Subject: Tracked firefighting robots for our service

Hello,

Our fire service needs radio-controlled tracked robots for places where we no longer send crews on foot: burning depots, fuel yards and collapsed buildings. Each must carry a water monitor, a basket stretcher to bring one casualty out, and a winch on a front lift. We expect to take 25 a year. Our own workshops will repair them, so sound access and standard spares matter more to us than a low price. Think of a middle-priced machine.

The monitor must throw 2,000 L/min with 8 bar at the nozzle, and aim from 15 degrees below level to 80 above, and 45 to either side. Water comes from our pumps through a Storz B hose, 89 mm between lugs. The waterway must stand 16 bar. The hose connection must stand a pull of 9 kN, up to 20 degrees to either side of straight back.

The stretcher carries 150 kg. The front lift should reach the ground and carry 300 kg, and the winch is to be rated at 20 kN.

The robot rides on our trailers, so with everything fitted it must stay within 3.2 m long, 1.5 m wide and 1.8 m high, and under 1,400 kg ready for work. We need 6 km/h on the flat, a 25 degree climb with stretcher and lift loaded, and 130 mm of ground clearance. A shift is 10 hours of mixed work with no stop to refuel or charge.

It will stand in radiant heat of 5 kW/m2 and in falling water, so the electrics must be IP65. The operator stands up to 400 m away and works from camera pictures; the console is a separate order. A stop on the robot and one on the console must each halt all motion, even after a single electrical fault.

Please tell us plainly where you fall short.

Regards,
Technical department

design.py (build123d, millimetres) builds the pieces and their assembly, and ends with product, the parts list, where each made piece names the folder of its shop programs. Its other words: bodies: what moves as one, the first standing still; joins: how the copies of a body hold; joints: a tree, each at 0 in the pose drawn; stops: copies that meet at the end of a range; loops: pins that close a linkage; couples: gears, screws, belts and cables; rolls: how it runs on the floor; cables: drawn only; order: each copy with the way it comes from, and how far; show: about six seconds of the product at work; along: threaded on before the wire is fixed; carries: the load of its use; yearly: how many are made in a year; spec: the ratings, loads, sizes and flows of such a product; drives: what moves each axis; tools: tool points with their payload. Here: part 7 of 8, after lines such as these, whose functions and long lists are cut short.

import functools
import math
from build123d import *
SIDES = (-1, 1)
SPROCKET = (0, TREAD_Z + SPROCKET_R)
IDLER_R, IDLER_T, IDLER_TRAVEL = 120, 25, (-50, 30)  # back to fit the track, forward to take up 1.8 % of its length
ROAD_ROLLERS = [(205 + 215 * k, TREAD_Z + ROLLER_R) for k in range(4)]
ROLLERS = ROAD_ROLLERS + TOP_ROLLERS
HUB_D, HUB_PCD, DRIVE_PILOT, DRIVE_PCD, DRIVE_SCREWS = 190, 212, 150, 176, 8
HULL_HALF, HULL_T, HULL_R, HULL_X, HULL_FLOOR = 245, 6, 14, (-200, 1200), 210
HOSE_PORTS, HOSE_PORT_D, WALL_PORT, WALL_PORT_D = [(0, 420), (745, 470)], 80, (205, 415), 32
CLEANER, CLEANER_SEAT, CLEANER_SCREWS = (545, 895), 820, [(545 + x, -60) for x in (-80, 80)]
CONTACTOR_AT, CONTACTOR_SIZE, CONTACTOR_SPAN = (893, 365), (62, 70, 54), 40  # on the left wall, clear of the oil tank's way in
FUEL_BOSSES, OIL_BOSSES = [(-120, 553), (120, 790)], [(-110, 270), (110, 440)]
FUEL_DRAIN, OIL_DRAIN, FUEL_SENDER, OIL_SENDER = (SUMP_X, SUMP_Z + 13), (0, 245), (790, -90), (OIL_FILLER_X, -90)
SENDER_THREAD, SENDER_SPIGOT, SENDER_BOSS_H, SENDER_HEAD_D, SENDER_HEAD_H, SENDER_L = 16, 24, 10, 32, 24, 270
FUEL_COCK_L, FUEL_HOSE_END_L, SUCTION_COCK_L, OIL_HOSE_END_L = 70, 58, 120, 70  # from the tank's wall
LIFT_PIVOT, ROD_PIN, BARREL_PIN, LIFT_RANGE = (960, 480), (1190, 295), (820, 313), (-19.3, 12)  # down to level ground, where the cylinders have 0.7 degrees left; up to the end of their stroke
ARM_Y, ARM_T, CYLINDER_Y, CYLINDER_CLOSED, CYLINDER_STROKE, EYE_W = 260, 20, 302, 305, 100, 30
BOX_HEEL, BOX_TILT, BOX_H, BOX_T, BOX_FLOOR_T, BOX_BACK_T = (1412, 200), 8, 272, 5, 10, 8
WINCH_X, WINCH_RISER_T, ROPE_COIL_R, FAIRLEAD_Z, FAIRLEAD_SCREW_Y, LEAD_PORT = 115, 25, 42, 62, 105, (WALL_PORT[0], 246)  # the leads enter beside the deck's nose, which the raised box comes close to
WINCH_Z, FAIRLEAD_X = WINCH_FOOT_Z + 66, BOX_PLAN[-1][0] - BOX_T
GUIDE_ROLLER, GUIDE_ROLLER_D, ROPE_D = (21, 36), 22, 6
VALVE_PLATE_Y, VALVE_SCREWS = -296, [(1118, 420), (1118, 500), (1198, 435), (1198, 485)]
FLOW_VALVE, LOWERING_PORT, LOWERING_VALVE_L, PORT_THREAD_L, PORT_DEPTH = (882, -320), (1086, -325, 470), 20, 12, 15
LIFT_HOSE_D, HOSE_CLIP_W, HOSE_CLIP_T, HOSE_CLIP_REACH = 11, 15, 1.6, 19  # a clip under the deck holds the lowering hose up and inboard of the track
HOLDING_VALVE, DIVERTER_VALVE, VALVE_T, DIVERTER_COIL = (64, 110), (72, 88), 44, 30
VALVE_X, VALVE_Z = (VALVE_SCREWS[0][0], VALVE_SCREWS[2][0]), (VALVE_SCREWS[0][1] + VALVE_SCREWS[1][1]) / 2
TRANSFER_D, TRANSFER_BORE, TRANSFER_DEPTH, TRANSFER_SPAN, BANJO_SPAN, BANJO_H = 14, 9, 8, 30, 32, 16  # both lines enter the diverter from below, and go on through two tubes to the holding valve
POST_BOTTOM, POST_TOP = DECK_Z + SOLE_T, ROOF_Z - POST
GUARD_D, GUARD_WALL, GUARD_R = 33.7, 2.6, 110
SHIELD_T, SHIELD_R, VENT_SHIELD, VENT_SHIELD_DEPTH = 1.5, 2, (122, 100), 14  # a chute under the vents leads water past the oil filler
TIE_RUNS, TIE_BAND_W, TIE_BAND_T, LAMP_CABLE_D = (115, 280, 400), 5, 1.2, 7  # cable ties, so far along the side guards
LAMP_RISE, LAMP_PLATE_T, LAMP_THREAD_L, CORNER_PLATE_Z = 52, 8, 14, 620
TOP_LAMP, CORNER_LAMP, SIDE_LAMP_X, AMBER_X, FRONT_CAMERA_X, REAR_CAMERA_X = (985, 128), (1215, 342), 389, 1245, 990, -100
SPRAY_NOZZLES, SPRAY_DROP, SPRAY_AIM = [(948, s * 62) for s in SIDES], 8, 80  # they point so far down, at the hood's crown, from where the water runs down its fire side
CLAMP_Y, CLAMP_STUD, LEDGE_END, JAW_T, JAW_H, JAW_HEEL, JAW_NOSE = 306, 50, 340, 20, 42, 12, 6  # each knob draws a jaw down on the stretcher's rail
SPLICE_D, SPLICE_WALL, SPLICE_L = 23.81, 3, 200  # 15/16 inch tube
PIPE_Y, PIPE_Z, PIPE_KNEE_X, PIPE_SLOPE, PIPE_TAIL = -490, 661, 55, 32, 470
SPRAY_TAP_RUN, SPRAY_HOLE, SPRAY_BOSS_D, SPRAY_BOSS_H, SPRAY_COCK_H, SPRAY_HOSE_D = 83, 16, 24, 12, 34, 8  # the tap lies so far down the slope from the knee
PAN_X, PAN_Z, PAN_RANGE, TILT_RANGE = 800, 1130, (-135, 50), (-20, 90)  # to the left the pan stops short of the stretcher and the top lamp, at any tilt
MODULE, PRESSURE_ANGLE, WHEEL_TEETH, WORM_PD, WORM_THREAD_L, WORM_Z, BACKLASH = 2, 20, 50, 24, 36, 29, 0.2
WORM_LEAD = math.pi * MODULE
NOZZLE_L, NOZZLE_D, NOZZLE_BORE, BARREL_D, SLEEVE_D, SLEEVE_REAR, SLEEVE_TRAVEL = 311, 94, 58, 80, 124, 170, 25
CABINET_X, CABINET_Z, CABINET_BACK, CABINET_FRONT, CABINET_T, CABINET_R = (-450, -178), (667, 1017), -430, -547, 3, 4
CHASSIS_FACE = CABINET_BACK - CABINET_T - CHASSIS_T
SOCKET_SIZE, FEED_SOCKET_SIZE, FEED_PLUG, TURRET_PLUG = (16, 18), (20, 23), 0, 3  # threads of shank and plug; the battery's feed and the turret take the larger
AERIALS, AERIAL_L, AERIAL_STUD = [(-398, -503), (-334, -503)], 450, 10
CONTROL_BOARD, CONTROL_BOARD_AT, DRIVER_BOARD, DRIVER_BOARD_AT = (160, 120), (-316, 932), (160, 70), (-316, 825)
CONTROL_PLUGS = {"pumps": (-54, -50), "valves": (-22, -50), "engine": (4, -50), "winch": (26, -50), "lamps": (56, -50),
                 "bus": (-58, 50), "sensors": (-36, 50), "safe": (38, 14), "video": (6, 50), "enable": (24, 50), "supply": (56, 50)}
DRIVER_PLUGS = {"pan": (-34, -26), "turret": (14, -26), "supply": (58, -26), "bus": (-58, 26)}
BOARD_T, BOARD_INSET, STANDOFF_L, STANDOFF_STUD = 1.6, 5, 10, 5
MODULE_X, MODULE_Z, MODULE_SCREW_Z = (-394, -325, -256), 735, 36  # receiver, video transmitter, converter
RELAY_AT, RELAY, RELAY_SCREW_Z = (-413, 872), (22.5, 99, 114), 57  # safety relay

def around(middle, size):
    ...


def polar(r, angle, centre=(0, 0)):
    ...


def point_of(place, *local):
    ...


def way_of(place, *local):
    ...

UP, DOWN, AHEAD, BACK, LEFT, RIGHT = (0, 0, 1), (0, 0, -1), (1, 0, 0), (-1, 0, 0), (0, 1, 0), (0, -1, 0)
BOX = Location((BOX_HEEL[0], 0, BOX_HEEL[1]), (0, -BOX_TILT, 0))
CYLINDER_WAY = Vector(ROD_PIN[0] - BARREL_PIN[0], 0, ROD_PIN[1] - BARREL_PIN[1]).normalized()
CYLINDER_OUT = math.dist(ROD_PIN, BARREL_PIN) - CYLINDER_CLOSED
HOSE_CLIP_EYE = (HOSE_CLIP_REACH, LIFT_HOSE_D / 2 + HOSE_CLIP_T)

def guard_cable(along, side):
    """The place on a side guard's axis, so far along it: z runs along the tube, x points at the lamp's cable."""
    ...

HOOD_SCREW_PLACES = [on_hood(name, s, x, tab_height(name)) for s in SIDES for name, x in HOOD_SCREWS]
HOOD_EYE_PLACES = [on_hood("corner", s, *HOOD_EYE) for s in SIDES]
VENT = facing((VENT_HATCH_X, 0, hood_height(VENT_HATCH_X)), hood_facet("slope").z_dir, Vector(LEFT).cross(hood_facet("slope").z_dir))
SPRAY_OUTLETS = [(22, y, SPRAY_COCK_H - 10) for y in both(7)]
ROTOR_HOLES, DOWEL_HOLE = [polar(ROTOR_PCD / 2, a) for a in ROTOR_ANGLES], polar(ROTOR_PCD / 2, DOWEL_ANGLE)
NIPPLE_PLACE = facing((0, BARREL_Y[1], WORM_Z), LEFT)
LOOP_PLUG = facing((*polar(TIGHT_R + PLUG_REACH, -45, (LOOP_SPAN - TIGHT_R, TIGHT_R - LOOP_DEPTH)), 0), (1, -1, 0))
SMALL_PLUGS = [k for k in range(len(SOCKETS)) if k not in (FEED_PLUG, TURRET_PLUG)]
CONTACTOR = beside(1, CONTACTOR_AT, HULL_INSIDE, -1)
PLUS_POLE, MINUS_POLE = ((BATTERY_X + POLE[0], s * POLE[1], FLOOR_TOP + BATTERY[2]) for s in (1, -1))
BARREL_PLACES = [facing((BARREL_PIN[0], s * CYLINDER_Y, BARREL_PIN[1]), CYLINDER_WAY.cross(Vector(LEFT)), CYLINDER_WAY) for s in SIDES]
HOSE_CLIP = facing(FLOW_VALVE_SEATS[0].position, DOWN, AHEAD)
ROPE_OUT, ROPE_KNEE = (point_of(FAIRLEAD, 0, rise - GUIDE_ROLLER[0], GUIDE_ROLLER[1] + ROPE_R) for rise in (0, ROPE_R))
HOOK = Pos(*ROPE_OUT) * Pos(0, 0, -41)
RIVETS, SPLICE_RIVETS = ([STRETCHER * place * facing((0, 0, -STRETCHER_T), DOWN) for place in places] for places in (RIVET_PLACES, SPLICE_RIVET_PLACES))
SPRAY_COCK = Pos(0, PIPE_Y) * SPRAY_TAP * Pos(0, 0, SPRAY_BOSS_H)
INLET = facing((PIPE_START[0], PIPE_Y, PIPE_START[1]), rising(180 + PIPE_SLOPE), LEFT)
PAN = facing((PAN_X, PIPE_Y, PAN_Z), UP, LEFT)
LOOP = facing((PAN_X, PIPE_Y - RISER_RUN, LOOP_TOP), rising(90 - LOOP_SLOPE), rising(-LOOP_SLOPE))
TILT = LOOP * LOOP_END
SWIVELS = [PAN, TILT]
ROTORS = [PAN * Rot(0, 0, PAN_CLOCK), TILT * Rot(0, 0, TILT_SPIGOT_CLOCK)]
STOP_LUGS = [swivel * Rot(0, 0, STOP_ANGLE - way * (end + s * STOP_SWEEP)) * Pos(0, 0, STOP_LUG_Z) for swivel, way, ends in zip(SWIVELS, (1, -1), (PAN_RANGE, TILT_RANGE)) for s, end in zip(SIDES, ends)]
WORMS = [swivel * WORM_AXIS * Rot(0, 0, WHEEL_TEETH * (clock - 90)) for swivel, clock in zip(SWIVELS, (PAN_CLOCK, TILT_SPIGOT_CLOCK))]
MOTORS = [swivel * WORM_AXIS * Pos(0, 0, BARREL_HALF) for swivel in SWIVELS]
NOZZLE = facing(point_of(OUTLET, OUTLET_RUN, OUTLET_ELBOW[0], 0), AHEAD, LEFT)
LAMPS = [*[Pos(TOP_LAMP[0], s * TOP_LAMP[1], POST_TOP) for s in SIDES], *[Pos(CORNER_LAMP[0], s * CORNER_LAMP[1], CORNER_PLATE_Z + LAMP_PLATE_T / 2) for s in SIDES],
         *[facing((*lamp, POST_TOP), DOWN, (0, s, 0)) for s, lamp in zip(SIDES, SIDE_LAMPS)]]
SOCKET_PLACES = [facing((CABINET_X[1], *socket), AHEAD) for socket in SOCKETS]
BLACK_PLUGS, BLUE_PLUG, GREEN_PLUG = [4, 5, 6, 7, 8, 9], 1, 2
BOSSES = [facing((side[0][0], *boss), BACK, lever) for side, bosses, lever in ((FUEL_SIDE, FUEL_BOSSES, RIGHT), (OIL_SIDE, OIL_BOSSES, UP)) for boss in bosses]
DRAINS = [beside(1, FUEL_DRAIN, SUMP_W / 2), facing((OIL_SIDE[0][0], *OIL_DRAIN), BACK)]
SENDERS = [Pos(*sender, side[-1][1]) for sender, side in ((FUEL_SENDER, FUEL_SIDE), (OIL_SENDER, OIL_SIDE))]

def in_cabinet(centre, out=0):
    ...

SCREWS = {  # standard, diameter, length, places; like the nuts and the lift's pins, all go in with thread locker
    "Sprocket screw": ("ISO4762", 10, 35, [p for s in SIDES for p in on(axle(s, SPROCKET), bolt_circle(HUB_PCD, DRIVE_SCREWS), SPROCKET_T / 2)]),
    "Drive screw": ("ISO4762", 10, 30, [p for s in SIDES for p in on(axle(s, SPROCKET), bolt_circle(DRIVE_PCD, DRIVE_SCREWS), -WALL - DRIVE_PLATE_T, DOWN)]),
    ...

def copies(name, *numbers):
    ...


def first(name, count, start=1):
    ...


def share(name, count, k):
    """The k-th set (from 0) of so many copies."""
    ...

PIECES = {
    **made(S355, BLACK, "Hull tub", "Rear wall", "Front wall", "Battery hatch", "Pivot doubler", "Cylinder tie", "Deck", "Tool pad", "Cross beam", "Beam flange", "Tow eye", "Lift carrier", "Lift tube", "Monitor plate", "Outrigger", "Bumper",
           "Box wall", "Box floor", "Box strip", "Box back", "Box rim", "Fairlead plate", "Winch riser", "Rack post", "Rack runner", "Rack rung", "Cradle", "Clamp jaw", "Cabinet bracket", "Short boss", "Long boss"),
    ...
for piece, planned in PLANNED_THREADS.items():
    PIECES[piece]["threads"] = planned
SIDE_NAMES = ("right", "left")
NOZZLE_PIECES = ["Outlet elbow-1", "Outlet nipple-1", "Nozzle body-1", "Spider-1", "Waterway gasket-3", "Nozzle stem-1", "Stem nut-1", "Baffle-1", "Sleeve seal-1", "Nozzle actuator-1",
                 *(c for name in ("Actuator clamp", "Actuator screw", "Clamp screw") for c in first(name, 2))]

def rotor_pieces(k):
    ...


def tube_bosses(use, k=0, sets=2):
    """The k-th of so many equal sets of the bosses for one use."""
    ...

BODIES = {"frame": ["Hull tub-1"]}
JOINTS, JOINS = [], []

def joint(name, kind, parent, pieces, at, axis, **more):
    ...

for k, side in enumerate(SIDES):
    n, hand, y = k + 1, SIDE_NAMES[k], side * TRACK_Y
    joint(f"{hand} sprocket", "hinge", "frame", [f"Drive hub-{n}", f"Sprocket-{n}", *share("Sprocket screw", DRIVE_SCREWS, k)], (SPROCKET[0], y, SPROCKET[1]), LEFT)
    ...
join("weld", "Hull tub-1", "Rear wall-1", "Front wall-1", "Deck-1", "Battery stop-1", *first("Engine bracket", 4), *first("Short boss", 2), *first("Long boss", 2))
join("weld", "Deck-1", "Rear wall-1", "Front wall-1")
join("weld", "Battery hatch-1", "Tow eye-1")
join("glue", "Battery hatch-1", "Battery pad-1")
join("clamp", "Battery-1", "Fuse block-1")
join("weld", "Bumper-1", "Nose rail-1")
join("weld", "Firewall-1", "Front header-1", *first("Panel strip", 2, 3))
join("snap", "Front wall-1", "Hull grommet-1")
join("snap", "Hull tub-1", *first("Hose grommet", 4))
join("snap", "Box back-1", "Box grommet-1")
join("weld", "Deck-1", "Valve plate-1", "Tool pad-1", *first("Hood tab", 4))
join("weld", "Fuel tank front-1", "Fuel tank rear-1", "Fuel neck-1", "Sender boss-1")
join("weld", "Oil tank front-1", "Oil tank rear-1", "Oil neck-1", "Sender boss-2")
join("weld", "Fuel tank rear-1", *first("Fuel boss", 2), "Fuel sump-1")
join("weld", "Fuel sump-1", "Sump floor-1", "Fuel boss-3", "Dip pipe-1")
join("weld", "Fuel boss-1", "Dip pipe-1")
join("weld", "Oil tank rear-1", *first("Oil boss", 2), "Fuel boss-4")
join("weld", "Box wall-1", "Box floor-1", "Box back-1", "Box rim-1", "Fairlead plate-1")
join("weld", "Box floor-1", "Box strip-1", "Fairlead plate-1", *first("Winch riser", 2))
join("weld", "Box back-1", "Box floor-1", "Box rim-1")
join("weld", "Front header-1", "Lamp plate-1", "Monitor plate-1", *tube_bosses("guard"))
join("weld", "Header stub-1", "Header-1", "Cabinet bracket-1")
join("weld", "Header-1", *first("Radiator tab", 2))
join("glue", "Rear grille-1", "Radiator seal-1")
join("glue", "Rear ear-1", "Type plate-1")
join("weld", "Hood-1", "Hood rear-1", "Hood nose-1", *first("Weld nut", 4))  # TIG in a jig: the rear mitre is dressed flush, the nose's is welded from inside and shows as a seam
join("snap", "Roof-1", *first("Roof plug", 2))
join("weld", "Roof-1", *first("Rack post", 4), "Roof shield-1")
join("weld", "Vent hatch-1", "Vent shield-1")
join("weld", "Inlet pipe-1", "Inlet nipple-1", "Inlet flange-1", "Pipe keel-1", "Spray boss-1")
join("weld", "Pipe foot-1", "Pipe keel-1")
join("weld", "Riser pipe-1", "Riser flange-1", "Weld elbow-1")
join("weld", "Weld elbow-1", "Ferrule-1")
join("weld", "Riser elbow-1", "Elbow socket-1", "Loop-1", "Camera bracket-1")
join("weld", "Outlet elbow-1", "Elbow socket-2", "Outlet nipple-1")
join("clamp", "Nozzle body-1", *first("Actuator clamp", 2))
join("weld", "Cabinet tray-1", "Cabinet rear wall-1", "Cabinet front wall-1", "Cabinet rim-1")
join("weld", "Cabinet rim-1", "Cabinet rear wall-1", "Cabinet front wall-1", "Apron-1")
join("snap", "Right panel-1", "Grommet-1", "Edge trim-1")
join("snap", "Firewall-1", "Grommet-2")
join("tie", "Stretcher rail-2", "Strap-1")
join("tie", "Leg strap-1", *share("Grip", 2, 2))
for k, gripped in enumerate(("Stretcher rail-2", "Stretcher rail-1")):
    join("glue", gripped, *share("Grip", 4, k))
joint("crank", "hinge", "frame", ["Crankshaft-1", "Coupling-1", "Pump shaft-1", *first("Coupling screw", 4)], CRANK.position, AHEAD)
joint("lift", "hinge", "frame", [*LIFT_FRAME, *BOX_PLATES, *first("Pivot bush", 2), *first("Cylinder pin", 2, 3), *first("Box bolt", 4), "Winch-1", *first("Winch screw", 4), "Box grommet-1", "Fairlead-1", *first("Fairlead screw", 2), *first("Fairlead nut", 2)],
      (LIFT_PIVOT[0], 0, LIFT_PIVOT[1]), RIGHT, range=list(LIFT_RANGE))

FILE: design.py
joint("winch", "hinge", "lift", ["Winch drum-1"], point_of(BOX, WINCH_X, 0, WINCH_Z), RIGHT)
joint("hook", "cord", "lift", ["Hook-1"], ROPE_OUT, DOWN, range=[0, 155])  # as far as it hangs; the rope pays out 15 m along the ground
for k, place in enumerate(BARREL_PLACES):
    joint(f"{SIDE_NAMES[k]} barrel", "hinge", "frame", [f"Cylinder barrel-{k + 1}"], place.position, LEFT, range=[-25, 25])
    joint(f"{SIDE_NAMES[k]} rod", "slide", f"{SIDE_NAMES[k]} barrel", [f"Cylinder rod-{k + 1}"], point_of(place, CYLINDER_CLOSED, 0, 0), CYLINDER_WAY, range=[-CYLINDER_OUT, CYLINDER_STROKE - CYLINDER_OUT])
joint("pan", "hinge", "frame", [*rotor_pieces(0), "Riser elbow-1", "Loop-1", "Drain plug-1", "Camera bracket-1", "Junction box-1", *first("Junction screw", 2), "Camera-3", "Camera bolt-2", "Tilt housing-1", "Tilt cover-1",
                                *share("Race outer ring", 2, 1), *share("Swivel screw", 5, 1), *share("Worm bush", 2, 1), "Tilt motor-1", *share("Motor screw", 2, 1), "Worm seal-2", "Grease nipple-2", "Stop post-2", "Stop screw-2"],
      PAN.position, UP, range=list(PAN_RANGE))
joint("tilt", "hinge", "pan", [*rotor_pieces(1), *NOZZLE_PIECES], TILT.position, RIGHT, range=list(TILT_RANGE))
joint("sleeve", "slide", "tilt", ["Nozzle sleeve-1", "Actuator rod-1", "Sleeve screw-1"], NOZZLE.position, AHEAD, range=[-SLEEVE_TRAVEL, 0])
for k, (motor, parent) in enumerate((("Pan", "frame"), ("Tilt", "pan"))):
    joint(f"{motor.lower()} worm", "hinge", parent, [f"Worm-{k + 1}", f"Hand knob-{k + 1}", f"Knob screw-{k + 1}", f"{motor} motor shaft-1"], WORMS[k].position, way_of(WORMS[k], *UP))


# ---- Order of assembly

def put(names, way=None, travel=60, **more):
    return {"put": [names] if isinstance(names, str) else names, **({"from": list(way), "travel": travel} if way else {}), **more}


def flat(steps):
    return [one for step in steps for one in (flat(step) if isinstance(step, list) else [step])]


def group(name, *steps):
    return {"group": name, "steps": flat(steps)}


def drive_in(name, *numbers, then=()):
    """Screws of one name, a step for each way that they come from; then: the moves that lead on from there into the open."""
    _, _, length, places = SCREWS[name]
    ways = {}
    for n in numbers or range(1, len(places) + 1):
        ways.setdefault(way_of(places[n - 1], *UP), []).append(f"{name}-{n}")
    return [put(names, path=[list(Vector(way) * (length + 2)), *map(list, then)]) if then else put(names, way, length + 2) for way, names in ways.items()]


def nth(count, k):
    return range(count * k + 1, count * (k + 1) + 1)


def bearing(number, way):
    return put([f"Bearing inner ring-{number}", f"Bearing outer ring-{number}"], way, 70)


def track_unit(k, side):
    n, out, inward = k + 1, (0, side, 0), (0, -side, 0)
    steps = [put(f"Track beam-{n}"), put([f"Rear ear-{n}", f"Front ear-{2 * n}"], out), put(f"Ear rib-{n}", out), put([f"Drive plate-{n}", f"Front ear-{2 * n - 1}", *share("Beam pad", 2, k)], inward),
             put(f"Drive rib-{n}", inward), put(share("Upper guide", 2, k), AHEAD, 300), put(share("Skid", 2, k), DOWN),
             group(f"idler {n}", put(f"Idler hub-{n}"), put(f"Idler disc-{n}", out, 90), bearing(23 + 2 * n, inward), put(f"Idler spacer-{n}", out, 130), bearing(24 + 2 * n, out),
                   put(f"Wheel seal-{23 + 2 * n}", inward), put(f"Wheel seal-{24 + 2 * n}", out), put(f"Idler collar-{2 * n - 1}", inward)),
             group(f"saddle {n}", put(f"Saddle web-{n}"), put(share("Saddle leg", 2, k), BACK)),
             group(f"tensioner {n}", put(f"Fork web-{n}"), put([f"Fork leg-{n}", f"Inner fork leg-{n}"], AHEAD), put([f"Adjuster barrel-{n}", f"Adjuster rod-{n}"], BACK), drive_in("Fork bolt", n),
                   put(f"@idler {n}", AHEAD, 200), put(f"Idler collar-{2 * n}", out), put(f"Idler axle-{n}", out, 170), drive_in("Axle screw", n), put(f"@saddle {n}", BACK), put(f"Axle nut-{24 + n}", BACK, 50)),
             put(f"@tensioner {n}", DOWN, 300), drive_in("Saddle screw", *nth(3, k)[:2]), put(f"Saddle shim-{n}", DOWN, 160), drive_in("Saddle screw", nth(3, k)[2]),
             put(share("Lower guide", 2, k), AHEAD, 300), put(share("Tie bar", 2, k), DOWN), drive_in("Guide screw", *nth(10, k))]
    for i in range(len(ROLLERS)):
        r, road = len(ROLLERS) * k + i, i < len(ROAD_ROLLERS)
        kind, number = ("Road", 4 * k + i) if road else ("Top", 2 * k + i - 4)
        collars = share(f"{kind} collar", 2, number)
        steps += [group(f"roller {r + 1}", put(f"Roller-{r + 1}"), bearing(2 * r + 1, inward), put(f"{kind} axle-{number + 1}", out, 210), bearing(2 * r + 2, out),
                        put(f"Wheel seal-{2 * r + 1}", inward), put(f"Wheel seal-{2 * r + 2}", out), put(collars[0], inward), put(collars[1], out)),
                  put(f"@roller {r + 1}", DOWN if road else UP, 120)]
    nuts = share("Axle nut", 2 * len(ROLLERS), k)
    steps += [put(nuts[::2], inward, 40), put(nuts[1::2], out, 40), put([f"Drive motor-{n}", f"Drive hub-{n}"], out, 320), drive_in("Drive screw", *nth(DRIVE_SCREWS, k)),
              put(f"Sprocket-{n}", out, 140), drive_in("Sprocket screw", *nth(DRIVE_SCREWS, k)), put(share("Blue cap", 2, k), out, 20), put(f"Track-{n}", in_place="wound")]  # levered on with the idler drawn back
    return [group(f"track unit {n}", *steps), put(f"@track unit {n}", out, 300), *drive_in("Frame screw", *nth(8, k))]


def tank(name, k, aside, *inside):
    drain = way_of(DRAINS[k], *UP)
    return [group(name.lower(), put(f"{name} tank rear-1"), put(first(f"{name} boss", 2), BACK), *inside, put(f"{name} tank front-1", UP), put(f"{name} tank side-1", RIGHT), put(f"{name} tank side-2", LEFT), put(f"{name} neck-1", UP),
                  put(f"Fuel boss-{k + 3}", drain), put(f"Sender boss-{k + 1}", UP), put(f"Tank foot-{2 * k + 1}", RIGHT), put(f"Tank foot-{2 * k + 2}", LEFT),
                  put(f"Drain cap-{k + 1}", drain, 20), put(f"Tank sender-{k + 1}", UP, SENDER_L + 10)),
            put(f"@{name.lower()}", path=[*aside, [0, 0, 400]]), *drive_in("Foot screw", *nth(4, k), then=[*aside, (0, 0, 400)])]


def swivel(k, name):
    n, along, shaft = k + 1, way_of(SWIVELS[k], *UP), way_of(WORMS[k], *UP)
    against = tuple(-v for v in along)
    return [group(f"{name} rotor", put(f"Swivel spigot-{n}"), put(f"Dowel-{n}", along, 20), put(f"Cover seal-{n}", against, 80), put(f"{name.title()} cover-1", against, 90), put([f"Race inner ring-{2 * n}", f"Race outer ring-{2 * n}"], against, 80),
                  put(f"Key-{n}", way_of(ROTORS[k], *AHEAD), 20), put(f"Worm wheel-{n}", against, 70), put([f"Race inner ring-{2 * n - 1}", f"Race outer ring-{2 * n - 1}"], against, 40),
                  put(f"Circlip-{n}", against, 30), put(f"Swivel seal-{n}", against, 20)),
            put(f"{name.title()} housing-1", along, 20), put(f"Worm bush-{2 * n - 1}", shaft, 130), put(f"@{name} rotor", along, 80), *drive_in("Swivel screw", *nth(5, k)),
            put(f"Worm-{n}", shaft, 150, lead=WORM_LEAD, at=list(WORMS[k].position)), put(f"Worm bush-{2 * n}", shaft, 40),
            put([f"{name.title()} motor-1", f"{name.title()} motor shaft-1"], shaft, 25), *drive_in("Motor screw", *nth(2, k)), put(f"Worm seal-{n}", tuple(-v for v in shaft), 30), put(f"Hand knob-{n}", tuple(-v for v in shaft), 25),
            *drive_in("Knob screw", n), put(f"Grease nipple-{n}", way_of(SWIVELS[k] * NIPPLE_PLACE, *UP), 10), put(f"Stop post-{n}", along, 10), *drive_in("Stop screw", n), put(f"Waterway gasket-{n}", along, 10)]


def stop_lugs(k):
    return [put(f"Stop lug-{n}", way_of(STOP_LUGS[n - 1], *AHEAD), 20) for n in nth(2, k)]


def in_pairs(name, count=2, start=1):
    """Right-hand copies from the right, left-hand ones from the left; they alternate in number."""
    return [put(first(name, count, start)[k::2], (0, side, 0)) for k, side in enumerate(SIDES)]


BOX_UP = way_of(BOX, *UP)
ORDER = group(
    "robot",
    put("Hull tub-1"), put(["Rear wall-1", "Front wall-1"], UP, 350), put([*first("Engine bracket", 4), "Battery stop-1", *first("Pivot doubler", 2), "Cylinder tie-1"], UP, 350), put(first("Cross beam", 2), DOWN), in_pairs("Short boss"), in_pairs("Long boss"),
    put(first("Beam flange", 2), RIGHT), put(first("Beam flange", 2, 3), LEFT), put("Deck-1", UP), put("Valve plate-1", DOWN), put("Tool pad-1", RIGHT), put(first("Hood tab", 4), UP), put("Hull grommet-1", AHEAD, 20), in_pairs("Hose grommet", 4),
    in_pairs("Hose guard"), drive_in("Hose guard screw"), drive_in("Clip screw"), drive_in("Tool pad bolt"),
    group("lift", put("Lift carrier-1"), put(first("Lift arm", 2), BACK), put("Lift tube-1", UP, 200), in_pairs("Short boss", 2, 3), in_pairs("Pivot bush")),
    put("@lift", AHEAD, 450), in_pairs("Pivot pin"),
    [put([f"Cylinder barrel-{k + 1}", f"Cylinder rod-{k + 1}"], (0, side, 0), 100) for k, side in enumerate(SIDES)], [{**step, "travel": 80} for step in in_pairs("Cylinder pin", 4)],
    group("box", put("Box floor-1"), put("Box back-1", BOX_UP), put("Box wall-1", BOX_UP), put(["Fairlead plate-1", *first("Winch riser", 2)], BOX_UP, 300), put("Box rim-1", BOX_UP), put("Box strip-1", way_of(BOX, *DOWN)), put("Box grommet-1", way_of(BOX, *AHEAD), 20)),
    put("@box", way_of(BOX, *AHEAD)), [drive_in("Box bolt", *nth(2, k), then=[way_of(BOX, 25, 50 * s, 0), way_of(BOX, 0, 0, 300)]) for k, s in enumerate(SIDES)],
    put("Fairlead-1", way_of(BOX, *AHEAD)), drive_in("Fairlead screw"), put(first("Fairlead nut", 2), path=[list(way_of(BOX, -100, 0, 0)), list(way_of(BOX, 0, 0, 300))]),
    put(["Winch-1", "Winch drum-1"], BOX_UP, 300), drive_in("Winch screw"), put("Hook-1", AHEAD),
    group("valves", put("Holding valve-1"), put(first("Transfer tube", 2), AHEAD, 20), put("Diverter valve-1", AHEAD, 20)), put("@valves", RIGHT),
    drive_in("Valve screw"), put("Lowering valve-1", BACK, 20), put("Flow valve-1", UP), put("Hose clip-1", DOWN, 20), drive_in("Flow valve screw"),
    put("Valve block-1", path=[[0, 35, 0], [0, 0, 400]]), put("Oil filter-1", path=[[0, -35, 0], [0, 0, 400]]), drive_in("Block screw"),
    put("Winch contactor-1", path=[[0, -35, 0], [0, 0, 400]]), drive_in("Contactor screw"),
    track_unit(0, -1), track_unit(1, 1), put("Type plate-1", RIGHT, 20),
    put("Battery strap-1", UP, 400), put("Isolator-1", AHEAD, 35), put("Isolator key-1", BACK, 30), tank("Oil", 1, [[-100, 0, 0]]), put("Filler cap-2", UP, 20), put(["Suction cock-1", "Oil hose end-1"], BACK, 20),
    put([*first("Engine mount", 4), *first("Rubber mount", 2)], UP, 20),
    group("power pack", put(["Engine-1", "Crankshaft-1", "Fan guard-1"]), put("Coupling-1", AHEAD), drive_in("Coupling screw"), put("Pump plate-1", AHEAD), drive_in("Bell screw"), put(["Pump stack-1", "Pump shaft-1"], AHEAD, 70), drive_in("Pump screw")),
    put("@power pack", UP, 400), put("Radiator-1", path=[[0, 0, 2], [-23, 0, 0], [0, 0, 600]]), drive_in("Mount bolt", 1, 3, 4), drive_in("Mount bolt", 2, 5, 6, then=[(80, 15, 0), (0, 0, 600)]),
    put(["Air cleaner-1", "Silencer-1"], UP), drive_in("Engine bolt"), tank("Fuel", 0, [], put("Fuel sump-1", DOWN), put("Dip pipe-1", UP, 320), put("Sump floor-1", DOWN)), put("Fuel cock-1", BACK, 20),
    put(first("Belly cover", 2), DOWN), drive_in("Belly screw"),
    group("guard frame", put("Front header-1"), put(first("Post", 2), DOWN), put(first("Roof beam", 2), BACK), put("Header-1", BACK), put(first("Rear post", 2), DOWN), put(first("Post sole", 4), DOWN), put("Lamp plate-1", DOWN),
          put(tube_bosses("guard", sets=1), AHEAD), put(tube_bosses("grille", sets=1), BACK), put(tube_bosses("roof", sets=1), UP), put(tube_bosses("rail", 0), RIGHT), put(tube_bosses("rail", 1), LEFT),
          put(first("Panel strip", 4)[::2], LEFT), put(first("Panel strip", 4)[1::2], RIGHT), put("Firewall-1", BACK), put("Monitor plate-1", UP), put("Header stub-1", RIGHT), put("Cabinet bracket-1", RIGHT),
          put(first("Radiator tab", 2), DOWN), put([*first("Rubber mount", 2, 3), *first("Spray nozzle", 2)], DOWN, 20), put("Grommet-2", BACK, 20), put([*first("Lamp", 2), "Camera-1"], UP), put(first("Lamp lens", 2), AHEAD, 10), drive_in("Lamp bolt", 1, 2, 5)),
    put("@guard frame", UP, 500), [drive_in("Guard bolt", *numbers, then=[(0, 100 * s, 0)]) for s, numbers in zip(SIDES, ((1, 2, 5, 6), (3, 4, 7, 8)))],
    [drive_in("Mount bolt", n, then=[(50, 0, 0), (0, 150 * s, 0)]) for s, n in zip(SIDES, (7, 8))], put("Fuel hose end-1", BACK, 40),
    group("hood", put("Hood-1"), put(first("Weld nut", 4), way_of(VENT, *DOWN), 20), put("Hood rear-1", BACK), put("Hood nose-1", AHEAD, 100),
          [put(f"Hood eye-{k + 1}", way_of(place, *UP), 20) for k, place in enumerate(HOOD_EYE_PLACES)]), put("@hood", path=[[0, 0, 42], [750, 0, 0]]),
    [put(f"Hood washer-{k + 1}", way_of(place, *UP), 10) for k, place in enumerate(HOOD_SCREW_PLACES)], drive_in("Hood screw"), put("Filler cap-1", UP, 20),
    group("nose guard", put("Bumper-1"), put("Nose rail-1", UP), put(["Right top guard-1", "Left top guard-1", "Right side guard-1", "Left side guard-1"], UP), put(first("Guard foot", 4), BACK),
          put("Guard tie-1", path=[[-60, 0, 40], [0, 0, 100]]), in_pairs("Corner plate"), put(first("Lamp", 2, 3), UP), put(first("Lamp lens", 2, 3), AHEAD, 10), drive_in("Lamp bolt", 3, 4), put(first("Amber marker", 2), DOWN, 10),
          put(first("Cable tie", 2 * len(TIE_RUNS)), in_place="tied")),
    put("@nose guard", AHEAD, 700), drive_in("Guard foot screw"), [drive_in("Guard bolt", n, then=[(0, 100 * s, 0)]) for s, n in zip(SIDES, (9, 10))], drive_in("Guard bolt", 11, 12),
    group("vents", put("Vent hatch-1"), put("Vent shield-1", way_of(VENT, *DOWN), 20)),
    put("@vents", path=[list(way_of(VENT, 0, 0, VENT_SHIELD_DEPTH + 2)), list(way_of(VENT, -60, 0, 0)), list(way_of(VENT, 0, 0, 400))]), drive_in("Vent screw"),
    group("grille", put("Rear grille-1"), put("Stop button-1", BACK, 20), put("Stop button nut-1", AHEAD, 20), put("Stop contacts-1", AHEAD, 20), put("Radiator seal-1", AHEAD, 20)), put("@grille", BACK, 50), drive_in("Grille screw"),
    put("Right panel-1", path=[[0, -43, 0], [-1150, 0, 0]]), put("Left panel-1", LEFT), drive_in("Panel screw"), put(["Grommet-1", "Edge trim-1"], RIGHT, 20), put("Air cleaner cap-1", RIGHT),
    put("Battery-1", BACK, 220), drive_in("Strap screw"), put("Fuse block-1", path=[[0, 0, 16], [-120, 0, 0]]),
    group("hatch", put("Battery hatch-1"), put("Tow eye-1", BACK), put("Battery pad-1", AHEAD)), put("@hatch", BACK), drive_in("Hatch bolt"),
    group("inlet pipe", put("Inlet pipe-1"), put("Inlet nipple-1", way_of(INLET, *UP)), put("Inlet flange-1", AHEAD), put(first("Pipe saddle", 2), DOWN), put("Pipe keel-1", DOWN), put("Pipe foot-1", DOWN),
          put("Spray boss-1", way_of(SPRAY_COCK, *UP), 20), put("Spray cock-1", way_of(SPRAY_COCK, *UP), 20), put("Hose coupling-1", way_of(INLET, *UP))),
    group("union", put("Ferrule-1"), put("Union nut-1", DOWN, 200)),
    group("riser", put("Riser pipe-1"), put("Riser flange-1", BACK), put("Weld elbow-1", AHEAD), put("@union", UP)),
    [group(f"upright {n}", put(f"Outrigger-{n}"), put([f"Front cheek-{n}", f"Rear cheek-{n}"], UP), put(f"Upright face-{n}", UP),
           *([put("@inlet pipe", LEFT, 200), drive_in("Pipe foot bolt")] if n == 1 else [])) for n in (1, 2)],
    put("@upright 1", RIGHT, 200), put("@upright 2", LEFT, 200), [drive_in("Outrigger bolt", *nth(3, k), then=[(0, 35 * s, 0), (0, 0, 500)]) for k, s in enumerate(SIDES)],
    put("Flange seal-1", AHEAD, 20), put("@riser", path=[[5, 0, 0], [0, -220, 0]]),
    [[drive_in("Flange bolt", *numbers, then=[way]), put(copies("Flange nut", *numbers), path=[[25, 0, 0], way])] for numbers, way in (((1, 3), [0, 0, 500]), ((2, 4), [0, -200, 0]))],
    put("Union gasket-1", UP, 150), put("Riser stub-1", UP, 120), put("Union gasket-2", UP, 20),
    [[group(f"{hand} rail", put(f"{hand.title()} rail-1"), put(share("Rail spacer", 2, k), (0, -side, 0)), put(copies("Rail sleeve", k + 1, k + 3), DOWN)), put(f"@{hand} rail", UP)]
     for k, (hand, side) in enumerate(zip(SIDE_NAMES, SIDES))],
    drive_in("Rail screw"), drive_in("Upright screw"), [put(f"Upright nut-{k + 1}", path=[[0, 0, -25], [0, -70 * side, 0], [0, 0, 120]]) for k, side in enumerate(SIDES)],
    in_pairs("Lamp", 2, 5), in_pairs("Lamp lens", 2, 5), drive_in("Side lamp screw"),
    group("cabinet", put("Cabinet tray-1"), put("Cabinet rear wall-1", BACK), put("Cabinet front wall-1", AHEAD), put("Cabinet rim-1", RIGHT), put("Apron-1", DOWN),
          put(["Feed socket-1", "Turret socket-1", *first("Socket", len(SMALL_PLUGS))], AHEAD, 20), put([*first("Feed nut", 2), *first("Socket nut", len(SMALL_PLUGS))], path=[[-20, 0, 0], [-20, 0, 0], [0, -150, 0]]), put(first("Aerial", 2), UP, 20),
          put(first("Aerial nut", 2), path=[[0, 0, -30], [0, -100, 0]])),
    group("chassis", put("Mounting plate-1"), put(first("Standoff", 8), RIGHT, 20), put(["Control board-1", "Driver board-1"], RIGHT, 20), drive_in("Board screw"),
          put(["Radio receiver-1", "Video transmitter-1", "Converter-1", "Safety relay-1"], RIGHT, 20), drive_in("Module screw")),
    put(first("Cabinet buffer", 4), RIGHT, 20), put(first("Bonded seal", 4), RIGHT, 10), put("@cabinet", RIGHT, 200), put("@chassis", RIGHT, 150), drive_in("Buffer screw"), put("Lid gasket-1", RIGHT), put("Cabinet lid-1", RIGHT), drive_in("Lid screw"),
    put(["Feed plug-1", "Turret plug-1", *first("Plug", len(BLACK_PLUGS)), "Blue plug-1", "Green plug-1"], AHEAD, 20),
    group("rack", put("Roof-1"), put("Roof shield-1", DOWN), put(first("Rack post", 4), UP), put(first("Rack runner", 2), UP), put(first("Rack rung", 3), UP), put(first("Cradle", 2), RIGHT), put(first("Cradle", 2, 3), LEFT),
          put("Camera-2", UP, 20), drive_in("Camera bolt", 1), put(first("Roof plug", 2), UP, 20)),
    put("@rack", UP, 200), drive_in("Roof screw"),
    put("Monitor base-1", UP), drive_in("Base bolt"), swivel(0, "pan"),
    group("nozzle", put("Nozzle body-1"), group("stem", put("Spider-1"), put("Nozzle stem-1", AHEAD, 25), put("Stem nut-1", BACK, 20)), put("@stem", BACK, 270), put("Waterway gasket-3", BACK), put("Baffle-1", AHEAD),
          [put(clamp, AHEAD, 210) for clamp in first("Actuator clamp", 2)], put("Sleeve seal-1", AHEAD, 90), put("Nozzle sleeve-1", AHEAD, 140)),
    group("outlet", put("Outlet elbow-1"), put("Elbow socket-2", RIGHT), stop_lugs(1), put("Outlet nipple-1", AHEAD)),
    group("turret", put("Loop-1"), put("Riser elbow-1", LEFT), put("Elbow socket-1", DOWN), stop_lugs(0), put("Camera bracket-1", UP), put("Drain plug-1", way_of(LOOP * LOOP_PLUG, *UP), 20), swivel(1, "tilt"),
          put("@outlet", LEFT, 30), drive_in("Elbow screw", *nth(len(ROTOR_HOLES), 1)), put("Junction box-1", UP), drive_in("Junction screw"), put("Camera-3", DOWN, 20), drive_in("Camera bolt", 2)),
    put("@turret", UP, 100), drive_in("Elbow screw", *nth(len(ROTOR_HOLES), 0)),
    put("@nozzle", AHEAD), put(["Nozzle actuator-1", "Actuator rod-1"], UP), drive_in("Actuator screw"), drive_in("Sleeve screw"), drive_in("Clamp screw"),
    [group(f"rail {n}", put(f"Stretcher rail-{n}"), [put(f"Grip-{g}", way, 750) for g in grips]) for n, way, grips in ((1, BACK, (7, 8, 5, 6)), (2, AHEAD, (1, 2, 3, 4)))],
    group("rim", put("@rail 1"), put(first("Rail splice", 2), BACK, SPLICE_L), put("@rail 2", BACK, SPLICE_L)),
    group("stretcher", put("Stretcher shell-1"), put("@rim", DOWN, 200),
          [put(f"{name}-{n}", way_of(place, *UP), 20) for name, places in (("Rivet", RIVETS), ("Splice rivet", SPLICE_RIVETS)) for n, place in enumerate(places, 1)], put(["Strap-1", "Leg strap-1"], in_place="tied")),
    put("@stretcher", UP, 200), put(first("Clamp jaw", 4), UP, 30), put(first("Clamp knob", 4), DOWN, CLAMP_STUD + 2),
)["steps"]



FUSED_X, LEAD_BOW = PLUS_POLE[0] + 42, 70
COIL_R, COIL_START, COIL_Z, COIL_RISE = 70, 180, 1222, 0.11  # rise: mm a degree


def run(d, *corners, finish="black rubber"):
    """Straights and bends through corners (x, y, z), or (x, y, z, body) off the frame."""
    points = [Vector(*corner[:3]) for corner in corners]
    bodies = [corner[3] if len(corner) > 3 else "frame" for corner in corners]
    legs = [b - a for a, b in zip(points, points[1:])]
    through = [(bodies[0], points[0], legs[0])]
    for k, (before, after) in enumerate(zip(legs, legs[1:]), 1):
        room = min(before.length * (0.95 if k == 1 else 0.48), after.length * (0.95 if k == len(legs) - 1 else 0.48))
        reach = min(room, max(5 * d, 45) * math.tan(math.radians(before.get_angle(after)) / 2) + d)
        through += [(bodies[k], points[k] - before.normalized() * reach, before), (bodies[k], points[k] + after.normalized() * reach, after)]
    through.append((bodies[-1], points[-1], legs[-1]))
    return {"d": d, "finish": finish, "through": [[body, [round(v, 1) for v in point], [round(v, 3) for v in way.normalized()]] for body, point, way in through]}


def riding(body, *points):
    return [(*point, body) for point in points]


def from_plug(k, x):
    """Out of a cabinet plug, straight on to x."""
    tip = point_of(SOCKET_PLACES[k], 0, 0, 68)
    return tip, (x, *tip[1:])


def into_bay(k, lane, *via):
    """From a plug through the window of the right panel, in one of six lanes."""
    x, z = -76 + 21 * (lane % 3), 618 + 22 * (lane // 3)
    return *from_plug(k, -30 + 6 * lane), *via, (x + 25, -400, z + 25), (x, -345, z), (x, -262, z)


def terminal(board, plugs, name, out=0):
    return point_of(in_cabinet(board, STANDOFF_L + BOARD_T), *plugs[name], 12 + out)


def control(name, out=0):
    return terminal(CONTROL_BOARD_AT, CONTROL_PLUGS, name, out)


def driver(name, out=0):
    return terminal(DRIVER_BOARD_AT, DRIVER_PLUGS, name, out)


def module_port(k, dx=0):
    return lambda _, out=0: point_of(in_cabinet((MODULE_X[k], MODULE_Z)), dx, 0, 36 + out)


def socket_back(k, out=0):
    return point_of(SOCKET_PLACES[k], 0, 0, -16 - out)


def jumper(a, a_name, b, b_name, out=45, d=4):
    """A loop of wires in the cabinet; from the socket beside the converter it rises first."""
    bend = a(a_name, 18 if a is socket_back else out)
    rise = [Vector(bend) + (0, -28, 40)] if (a, a_name) == (socket_back, 5) else []
    return run(d, a(a_name), bend, *map(tuple, rise), b(b_name, out), b(b_name))


def relay_wires(side, depth, *on, d=4):
    """From the safety relay's upper (1) or lower (-1) terminals, so far off the mounting plate."""
    return run(d, *(point_of(in_cabinet(RELAY_AT), 0, side * (RELAY[1] / 2 + out), depth) for out in (0, 25)), *on)


def lamp_back(k, out=0, y=0):
    return point_of(LAMPS[k], -34 - out, y, LAMP_RISE)


def lamp_side(k, side):
    return point_of(LAMPS[k], 5, side * 39, LAMP_RISE)


def cylinder_port(k, x, out=0):
    return (*point_of(BARREL_PLACES[k], x, 0, 40 + out), f"{SIDE_NAMES[k]} barrel")


def in_box(*points):
    return riding("lift", *(point_of(BOX, *point) for point in points))

def to_winch(d, dy, dz, k, *start, **more):
    """Through the hull's front wall, in an inboard bow that has the slack for the lift, and through the back of the box."""
    (y, z), (v, w) = ((port[0] + dy, port[1] + dz) for port in (WALL_PORT, LEAD_PORT))
    bow = (-80, v - LEAD_BOW, w - 6), (-44 - dy, v - LEAD_BOW, w - 6), (-40 - dy, v, w)
    return spliced(run(d, *start, (1120, y, z), (HULL_X[1] + 5, y, z), **more), [], run(d, *in_box(*bow, (WINCH_X + dz, v, w), (WINCH_X + dz, 149 - 14 * k, WINCH_Z + 44))))


def along_guard(side):
    """Tied under a side guard, on to the corner lamp."""
    tied = [point_of(guard_cable(along, side), (GUARD_D + LAMP_CABLE_D) / 2, 0, 0) for along in (70, 300, 360, 440)]
    return (730, side * 348, 820), *tied, (1140, side * 342, CORNER_PLATE_Z + 56), lamp_back(2 + (side > 0))


def amber_lead(side):
    y = side * CORNER_LAMP[1]
    return run(4, lamp_back(2 + (side > 0), 0, 20), (1150, y + 20, 672), (1150, y + 20, 603), (AMBER_X - 13, y + 20, 603))


def drive_hose(side, x, y, z, port_x):
    """From a pump, back along the hull and out to a track drive."""
    return run(18, (port_x, side * 58, z), (port_x, side * y, z), (x, side * y, z), (x, side * 318, z), (x, side * 318, SPROCKET[1] + 72))


def case_drain(side):
    """From a track drive to the pumps' case."""
    return run(10, (0, side * 295, SPROCKET[1] + 75), (0, side * 295, 393), (0, side * 150, 393), (100, side * 150, 362), (622, side * 150, 362), (622, side * 38, 388))


def service_coil():
    """Two turns round the riser elbow, which the pan winds and unwinds."""
    steps = [("frame", a) for a in range(0, 226, 45)] + [("pan", a) for a in range(360, 721, 45)]
    return [[body, [round(v, 1) for v in (*polar(COIL_R, COIL_START + a, (PAN_X, PIPE_Y)), COIL_Z + COIL_RISE * a)], [round(v, 3) for v in (*polar(1, COIL_START + a + 90), math.degrees(COIL_RISE) / COIL_R)]] for body, a in steps]


def spliced(lead_in, middle, lead_out):
    return {**lead_in, "through": lead_in["through"] + middle + lead_out["through"]}


def brake_line(side, *start):
    return run(10, *start, (0, side * 195, 449), (0, side * 318, 449), (0, side * 318, SPROCKET[1] + 75))


def spray_hose(k, *end):
    """From the cock on the feed pipe, up to the right rail and along it, to a nozzle over the hood."""
    (x, y), outlet, lane, z = SPRAY_NOZZLES[k], SPRAY_OUTLETS[k], 12 * k - 396, POST_TOP - LAMP_PLATE_T - SPRAY_DROP
    return run(SPRAY_HOSE_D, point_of(SPRAY_COCK, *outlet), point_of(SPRAY_COCK, 120, *outlet[1:]), (52, PIPE_Y + outlet[1] + 10, 880), (70, lane, 930), (110, lane, 990), (530, lane, 990), (610, lane, 935),
               (725 - 12 * k, lane, 935), *end, (x - 83, y, z), (x - 24, y, z), finish="grey rubber")


def sender_port(k, way):
    return point_of(SENDERS[k], *(Vector(way) * SENDER_HEAD_D / 2 + (0, 0, SENDER_BOSS_H + 16)))


def into_diverter(k, y):
    """Outboard of the holding valve, to one of the diverter's banjo fittings."""
    x, z = around(VALVE_X[1], BANJO_SPAN)[k], VALVE_Z - (DIVERTER_VALVE[1] + BANJO_H) / 2
    return (1050, y, 460), (1100, y, z), (x, y, z), (x, VALVE_PLATE_Y - VALVE_T / 2 - 9.5, z)


def through_clip():
    """From the hull's front port up to the deck, inboard of the track's edge."""
    x, y, z = point_of(HOSE_CLIP, 0, *HOSE_CLIP_EYE)
    return (728, y, 465), (x - 40, y, z), (x + 50, y, z)


CABLES = {
    "cabinet feed": run(10, *into_bay(0, 0, (-38, -440, 728)), (-20, -215, 560), (-36, -190, 430), (-36, 94, 422), (FUSED_X, 94, 420)),
    "engine loom": run(8, *into_bay(5, 1), (100, -255, 600), (100, -175, 600)),
    "pump loom": run(8, *into_bay(1, 2), (200, -262, 618), (560, -225, 580), (600, -200, 488), (698, -150, 488), (698, -85, 488)),
    "valve loom": run(8, *into_bay(6, 3), (20, -275, 640), (590, -262, 620), (645, -204, 530), (645, -204, 445)),
    "oil sender": run(5, (735, -204, 445), (735, -204, 520), (1100, -204, 520), (OIL_SENDER[0], -160, 531), sender_port(1, RIGHT)),
    "diverter lead": run(5, (750, -204, 445), (750, -204, 480), (752, -270, 480), (800, -275, 530), (1000, -304, 530), (1165, -304, 530), (VALVE_X[1] - 12, -310, 526)),
    "fuel sender": run(5, point_of(SENDERS[1], 0, 0, SENDER_BOSS_H + SENDER_HEAD_H), (*OIL_SENDER, 700), (885, FUEL_SENDER[1], 856), sender_port(0, AHEAD)),
    "stop button": run(6, *into_bay(7, 4), (-45, -250, 962), (-45, 200, 962), (-125, 200, 962)),
    "winch control": run(5, *into_bay(2, 5), (60, -250, 660), (630, -240, 660), (650, -150, 590), (650, 150, 590), (660, 200, 500), (880, 212, 430), point_of(CONTACTOR, -13, CONTACTOR_SIZE[1] / 2, 27)),
    "winch signal": to_winch(5, 7, 0, 0, point_of(CONTACTOR, 15, CONTACTOR_SIZE[1] / 2, 27), (908, 212, 425)),
    "turret loom": spliced(run(10, *from_plug(TURRET_PLUG, -45), (0, -400, 940), (60, -368, 965), (645, -368, 965), (645, -430, 1020), (645, -415, 1200), (730, -415, 1216), (730, -470, 1220)), service_coil(),
                           run(10, *riding("pan", (730, -500, 1302), (730, -555, 1308), (690, -540, 1450), (765, -530, 1450)))),
    "pan lead": run(6, *from_plug(8, -60), (-10, -385, 940), (60, -352, 972), (630, -352, 972), (630, -420, 1000), (630, -420, 1120), (660, -345, 1159), (717, -345, 1159)),
    "lamp loom": run(8, *from_plug(4, -20), (20, -400, 925), (100, -360, 935), (SIDE_LAMP_X - 15, -345, 935), lamp_back(4, 0, -15)),
    "camera loom": run(6, *from_plug(9, -70), (-70, -470, 1050), (-20, -300, 1038), (10, -20, 1062), (REAR_CAMERA_X + 55, -10, 1062)),
    "front camera": run(6, (REAR_CAMERA_X + 55, 10, 1062), (30, 10, 1062), (85, -35, 1036), (700, -35, 1036), (860, 0, 1018), (FRONT_CAMERA_X - 55, 0, 1018)),
    "right corner lamp": run(LAMP_CABLE_D, lamp_back(4, 0, 15), (SIDE_LAMP_X + 15, -358, 935), (600, -364, 850), *along_guard(-1)),
    "right top lamp": run(6, lamp_side(4, -1), (470, -429, 935), (620, -372, 860), (740, -355, 860), (770, -200, 930), (860, -172, 960), (862, -165, 1039), (905, -128, 1039), lamp_back(0)),
    "left top lamp": run(6, lamp_side(0, 1), (990, -62, 1039), (990, -42, 1075), (990, 42, 1075), (990, 62, 1039), lamp_side(1, -1)),
    "left side lamp": run(6, lamp_back(1), (905, 128, 1039), (862, 165, 1039), (860, 172, 960), (770, 200, 930), (740, 355, 860), (620, 372, 860), (470, 429, 935), lamp_side(5, 1)),
    "left corner lamp": run(LAMP_CABLE_D, lamp_back(5, 0, -15), (SIDE_LAMP_X + 15, 358, 935), (600, 364, 850), *along_guard(1)),
    "right marker": amber_lead(-1),
    "left marker": amber_lead(1),
    "tilt lead": run(6, *riding("pan", (765, -575, 1450), (730, -575, 1450), (730, -585, 1326), point_of(MOTORS[1], 0, 0, 102))),
    "turret camera": run(5, *riding("pan", (785, -507, 1450), (785, -440, 1450), (740, -400, 1430), (770, -375, 1396), (825, -375, 1396))),
    "actuator lead": spliced(run(5, *riding("pan", (815, -507, 1450), (815, -432, 1450), (860, -432, 1450), (860, -432, 1345), (885, -405, 1325))), [],
                             run(5, *riding("tilt", (955, -415, 1265), (975, -476, 1302), point_of(NOZZLE, 0, 72, 45)))),  # behind and inboard of the raised nozzle

    "battery minus": run(10, (*MINUS_POLE[:2], 411), (-135, -100, 428), (-70, -20, 438), (-65, 192, 436), (-150, 192, 420)),
    "engine earth": run(10, (-150, 220, 415), (-50, 224, 415), (-25, 215, 475), (50, 190, 470), (180, 170, 460), (180, 110, 460)),
    "hull earth": run(8, (260, 110, 400), (260, 195, 400), (260, 239, 300)),
    "cabinet return": run(6, (-150, 136, 417), (-150, 179, 415)),
    "starter feed": run(10, (FUSED_X, 126, 420), (-30, 126, 422), (-10, 140, 490), (200, 148, 490), (290, 148, 490), finish="red rubber"),
    "glow feed": run(6, (420, 148, 532.5), (420, 148, 590), finish="red rubber"),
    "alternator lead": run(8, (290, 148, 515), (230, 148, 515), (230, 160, 620), (150, 160, 620), finish="red rubber"),
    "winch plus": run(10, (FUSED_X, 112, 420), (-45, 112, 422), (-35, 165, 480), (40, 222, 490), (560, 222, 490), (680, 212, 470), (800, 212, 385), point_of(CONTACTOR, -CONTACTOR_SIZE[0] / 2, 20, 27), finish="red rubber"),
    "winch feed": to_winch(10, -3, -6, 2, point_of(CONTACTOR, CONTACTOR_SIZE[0] / 2, 20, 27), (960, 212, 385), finish="red rubber"),
    "winch minus": to_winch(10, -3, 6, 1, (560, 140, 420), (580, 175, 440), (760, 190, 440), (860, 190, 425)),

    **{f"{name} wires": jumper(socket_back, k, control, name, 30 + 7 * i) for i, (name, k) in enumerate((("supply", 0), ("engine", 5), ("sensors", 5), ("pumps", 1), ("valves", 6), ("winch", 2), ("lamps", 4)))},
    "sender wires": jumper(socket_back, 6, control, "sensors", 52, 3),
    "pan wires": jumper(socket_back, 8, driver, "pan"),
    "turret wires": jumper(socket_back, TURRET_PLUG, driver, "turret", 60),
    "video wires": jumper(socket_back, 9, module_port(1, 15), None, 60),
    "turret video": jumper(socket_back, TURRET_PLUG, module_port(1), None, 50),
    "converter feed": jumper(socket_back, 0, module_port(2), None, 40, 5),
    "converter enable": jumper(control, "enable", module_port(2, -20), None, 70, 3),
    "24 V": jumper(module_port(2, 20), None, driver, "supply", 35, 5),
    "video feed": jumper(control, "video", module_port(1, -15), None, 70, 3),
    "bus": jumper(control, "bus", driver, "bus", 35),
    "receiver bus": jumper(control, "bus", module_port(0, -15), None, 60),
    "stop wires": relay_wires(-1, 90, (-232, CHASSIS_FACE - 90, 800), socket_back(7, 30), socket_back(7)),
    "receiver stop": relay_wires(-1, 70, module_port(0, 15)(None, 34), module_port(0, 15)(None), d=3),
    "safe rails": relay_wires(1, 90, control("safe", 66), control("safe"), d=6),
    **{f"aerial {k + 1}": run(3, (x, y, CABINET_Z[1] - 8), (x, y, 980), (x, -545, 940), module_port(k)(None, 76), module_port(k)(None)) for k, (x, y) in enumerate(AERIALS)},

    **{f"{hand} drive {line}": drive_hose(side, x, y, z, 665 + 125 * k + dx) for k, (hand, side) in enumerate(zip(SIDE_NAMES, SIDES)) for line, x, y, z, dx in (("A", 18, 158, 440, 0), ("B", -18, 157, 418, 50))},
    "right brake": brake_line(-1, (620, -215, 390), (580, -215, 390), (530, -215, 447)),
    "left brake": brake_line(1, (650, -169, 330), (650, -120, 290), (650, 110, 290), (590, 212, 300), (578, 212, 447)),
    **{f"{hand} drain": case_drain(side) for hand, side in zip(SIDE_NAMES, SIDES)},
    "pump drain": run(13, (720, 58, 385), (720, 139, 385)),
    "suction": run(40, point_of(BOSSES[2], 0, 0, SUCTION_COCK_L), (720, -110, 270), (700, -40, 356)),
    "pressure": run(13, (935, -42, 400), (935, -150, 400), (850, -200, 350), (760, -200, 350)),
    "cooler feed": run(16, (620, -190, 320), (520, -190, 320), (480, -135, 300), (40, -135, 300), (-5, -195, 340), (-110, -195, 370), (-110, -195, 450)),
    "cooler return": run(16, (-110, 165, 450), (-110, 165, 360), (20, 165, 330), (60, 135, 300), (420, 135, 300), (480, 185, 300), (570, 185, 300), (600, 185, 385), (640, 185, 385)),
    "tank return": run(40, (740, 165, 385), (790, 165, 385), (890, *OIL_BOSSES[1]), point_of(BOSSES[3], 0, 0, OIL_HOSE_END_L)),
    "lift feed": run(LIFT_HOSE_D, (760, -200, 385), (825, -195, 385), (815, -170, 480), (750, -240, 488), (735, -365, 500), (750, -365, 580), (FLOW_VALVE[0] - 45, -322, 580)),
    "lift line": run(LIFT_HOSE_D, (FLOW_VALVE[0] + 45, -322, 580), (990, -378, 585), (995, -378, 495), *into_diverter(1, -378)),
    "lower line": run(LIFT_HOSE_D, (712, -169, 385), (712, -120, 385), (715, -125, 465), *through_clip(), (1000, -365, 490), *into_diverter(0, -365)),
    "right lift": run(LIFT_HOSE_D, (1086, -330, 445), cylinder_port(0, 55, 80), cylinder_port(0, 55)),
    "right lower": spliced(run(LIFT_HOSE_D, (1086, -330, 505), (965, -338, 505), (965, -338, 460)), [], run(LIFT_HOSE_D, cylinder_port(0, 191, 2), cylinder_port(0, 191))),  # its bow has the length for the cylinder's whole swing
    "left lift": run(LIFT_HOSE_D, (1086, -310, 485), (765, -300, 490), (765, -150, 495), (765, 150, 495), (765, 305, 480), cylinder_port(1, 55, 100), cylinder_port(1, 55)),
    "left lower": run(LIFT_HOSE_D, (1086, -310, 455), (755, -300, 452), (755, -150, 490), (755, 150, 490), (750, 322, 460), cylinder_port(1, 191, 100), cylinder_port(1, 191)),
    "fuel feed": run(14, point_of(BOSSES[0], 0, 0, FUEL_COCK_L), (600, -120, 553), (420, -150, 610), (230, -150, 610)),
    "fuel return": run(14, point_of(BOSSES[1], 0, 0, FUEL_HOSE_END_L), (620, *FUEL_BOSSES[1]), (560, 60, 730), (470, 60, 730)),
    "right spray": spray_hose(0, (790, -250, 960), (815, -110, 971)),
    "left spray": spray_hose(1, (775, -250, 958), (800, -130, 960), (858, -50, 960)),
    "top hose": run(30, (110, -70, 800), (95, -170, 830), (-62, -190, 870)),
    "bottom hose": run(30, (120, -110, 485), (120, -172, 485), (-62, -172, 490)),
    "intake hose": run(40, (480, -128, CLEANER[1]), (330, -128, CLEANER[1]), (330, -128, 750)),

    "winch rope": run(ROPE_D, *in_box((WINCH_X, 0, WINCH_Z - ROPE_COIL_R - 2)), *riding("lift", ROPE_KNEE, ROPE_OUT), finish="steel"),
    "rope's end": run(ROPE_D, *riding("lift", ROPE_OUT), *riding("hook", point_of(HOOK, 0, 0, 4)), finish="steel"),
    "hook tag": run(12, *riding("hook", point_of(HOOK, 0, 6, -82), point_of(HOOK, -6, 14, -100), point_of(HOOK, -30, 0, -135)), finish="red fabric"),
}

product = {
    "name": "Tracked firefighting robot",
    "yearly": 25,
    "pieces": PIECES,
    "bodies": BODIES,
    "joins": JOINS,
    "joints": JOINTS,
    "loops": [{"between": [f"{hand} rod", "lift"], "at": [ROD_PIN[0], s * CYLINDER_Y, ROD_PIN[1]], "axis": list(LEFT)} for hand, s in zip(SIDE_NAMES, SIDES)],
    "stops": [*({"joint": f"{hand} fork", "at": end, "between": [f"Adjuster rod-{k + 1}", f"Adjuster barrel-{k + 1}"]} for k, hand in enumerate(SIDE_NAMES) for end in IDLER_TRAVEL),
              *({"joint": name, "at": end, "between": [lug, f"Stop post-{k + 1}"]} for k, (name, ends) in enumerate((("pan", PAN_RANGE), ("tilt", TILT_RANGE))) for end, lug in zip(ends, share("Stop lug", 2, k))),
              {"joint": "sleeve", "at": -SLEEVE_TRAVEL, "between": ["Nozzle sleeve-1", "Nozzle body-1"]}, {"joint": "sleeve", "at": 0, "between": ["Actuator rod-1", "Nozzle actuator-1"]}],
    "couples": [{"follows": "pan worm", "drive": "pan", "ratio": WHEEL_TEETH, "between": ["Worm-1", "Worm wheel-1"]},
                {"follows": "hook", "drive": "winch", "ratio": round(math.radians(ROPE_COIL_R), 3), "drum": "Winch drum-1"},
                {"follows": "tilt worm", "drive": "tilt", "ratio": -WHEEL_TEETH, "between": ["Worm-2", "Worm wheel-2"]},
                *({"follows": f"{hand} {wheel}", "drive": f"{hand} sprocket", "between": [copy, f"Sprocket-{k + 1}"], "belt": f"Track-{k + 1}"} for k, hand in enumerate(SIDE_NAMES)
                  for wheel, copy in [("idler", f"Idler disc-{k + 1}"), *((f"roller {i + 1}", roller) for i, roller in enumerate(share("Roller", len(ROLLERS), k)))])],
    "drives": [*({"joint": f"{hand} sprocket", "by": [f"Drive motor-{k + 1}", f"Drive hub-{k + 1}"], "rated": 700, "peak": 900, "speed": 696, "brake": True} for k, hand in enumerate(SIDE_NAMES)),
               {"joint": "lift", "by": ["Cylinder barrel-1", "Cylinder rod-1"], "rated": 3000, "peak": 5000, "speed": 8, "brake": True},  # both cylinders together, held by the load-holding valve
               {"joint": "winch", "by": ["Winch-1", "Winch drum-1"], "rated": 300, "peak": 560, "speed": 100, "brake": True},
               {"joint": "pan", "by": ["Pan motor-1", "Pan motor shaft-1"], "rated": 40, "peak": 57, "speed": 24},  # the worms lock themselves, and pass 35 %
               {"joint": "tilt", "by": ["Tilt motor-1", "Tilt motor shaft-1"], "rated": 70, "peak": 100, "speed": 10},
               {"joint": "sleeve", "by": ["Nozzle actuator-1", "Actuator rod-1"], "rated": 300, "peak": 400, "speed": 5}],
    "tools": [{"on": "Box floor-1", "at": list(point_of(BOX, WINCH_X, 0, BOX_FLOOR_T)), "payload_kg": 300}],
    "rolls": {"along": list(AHEAD), "wheels": []},
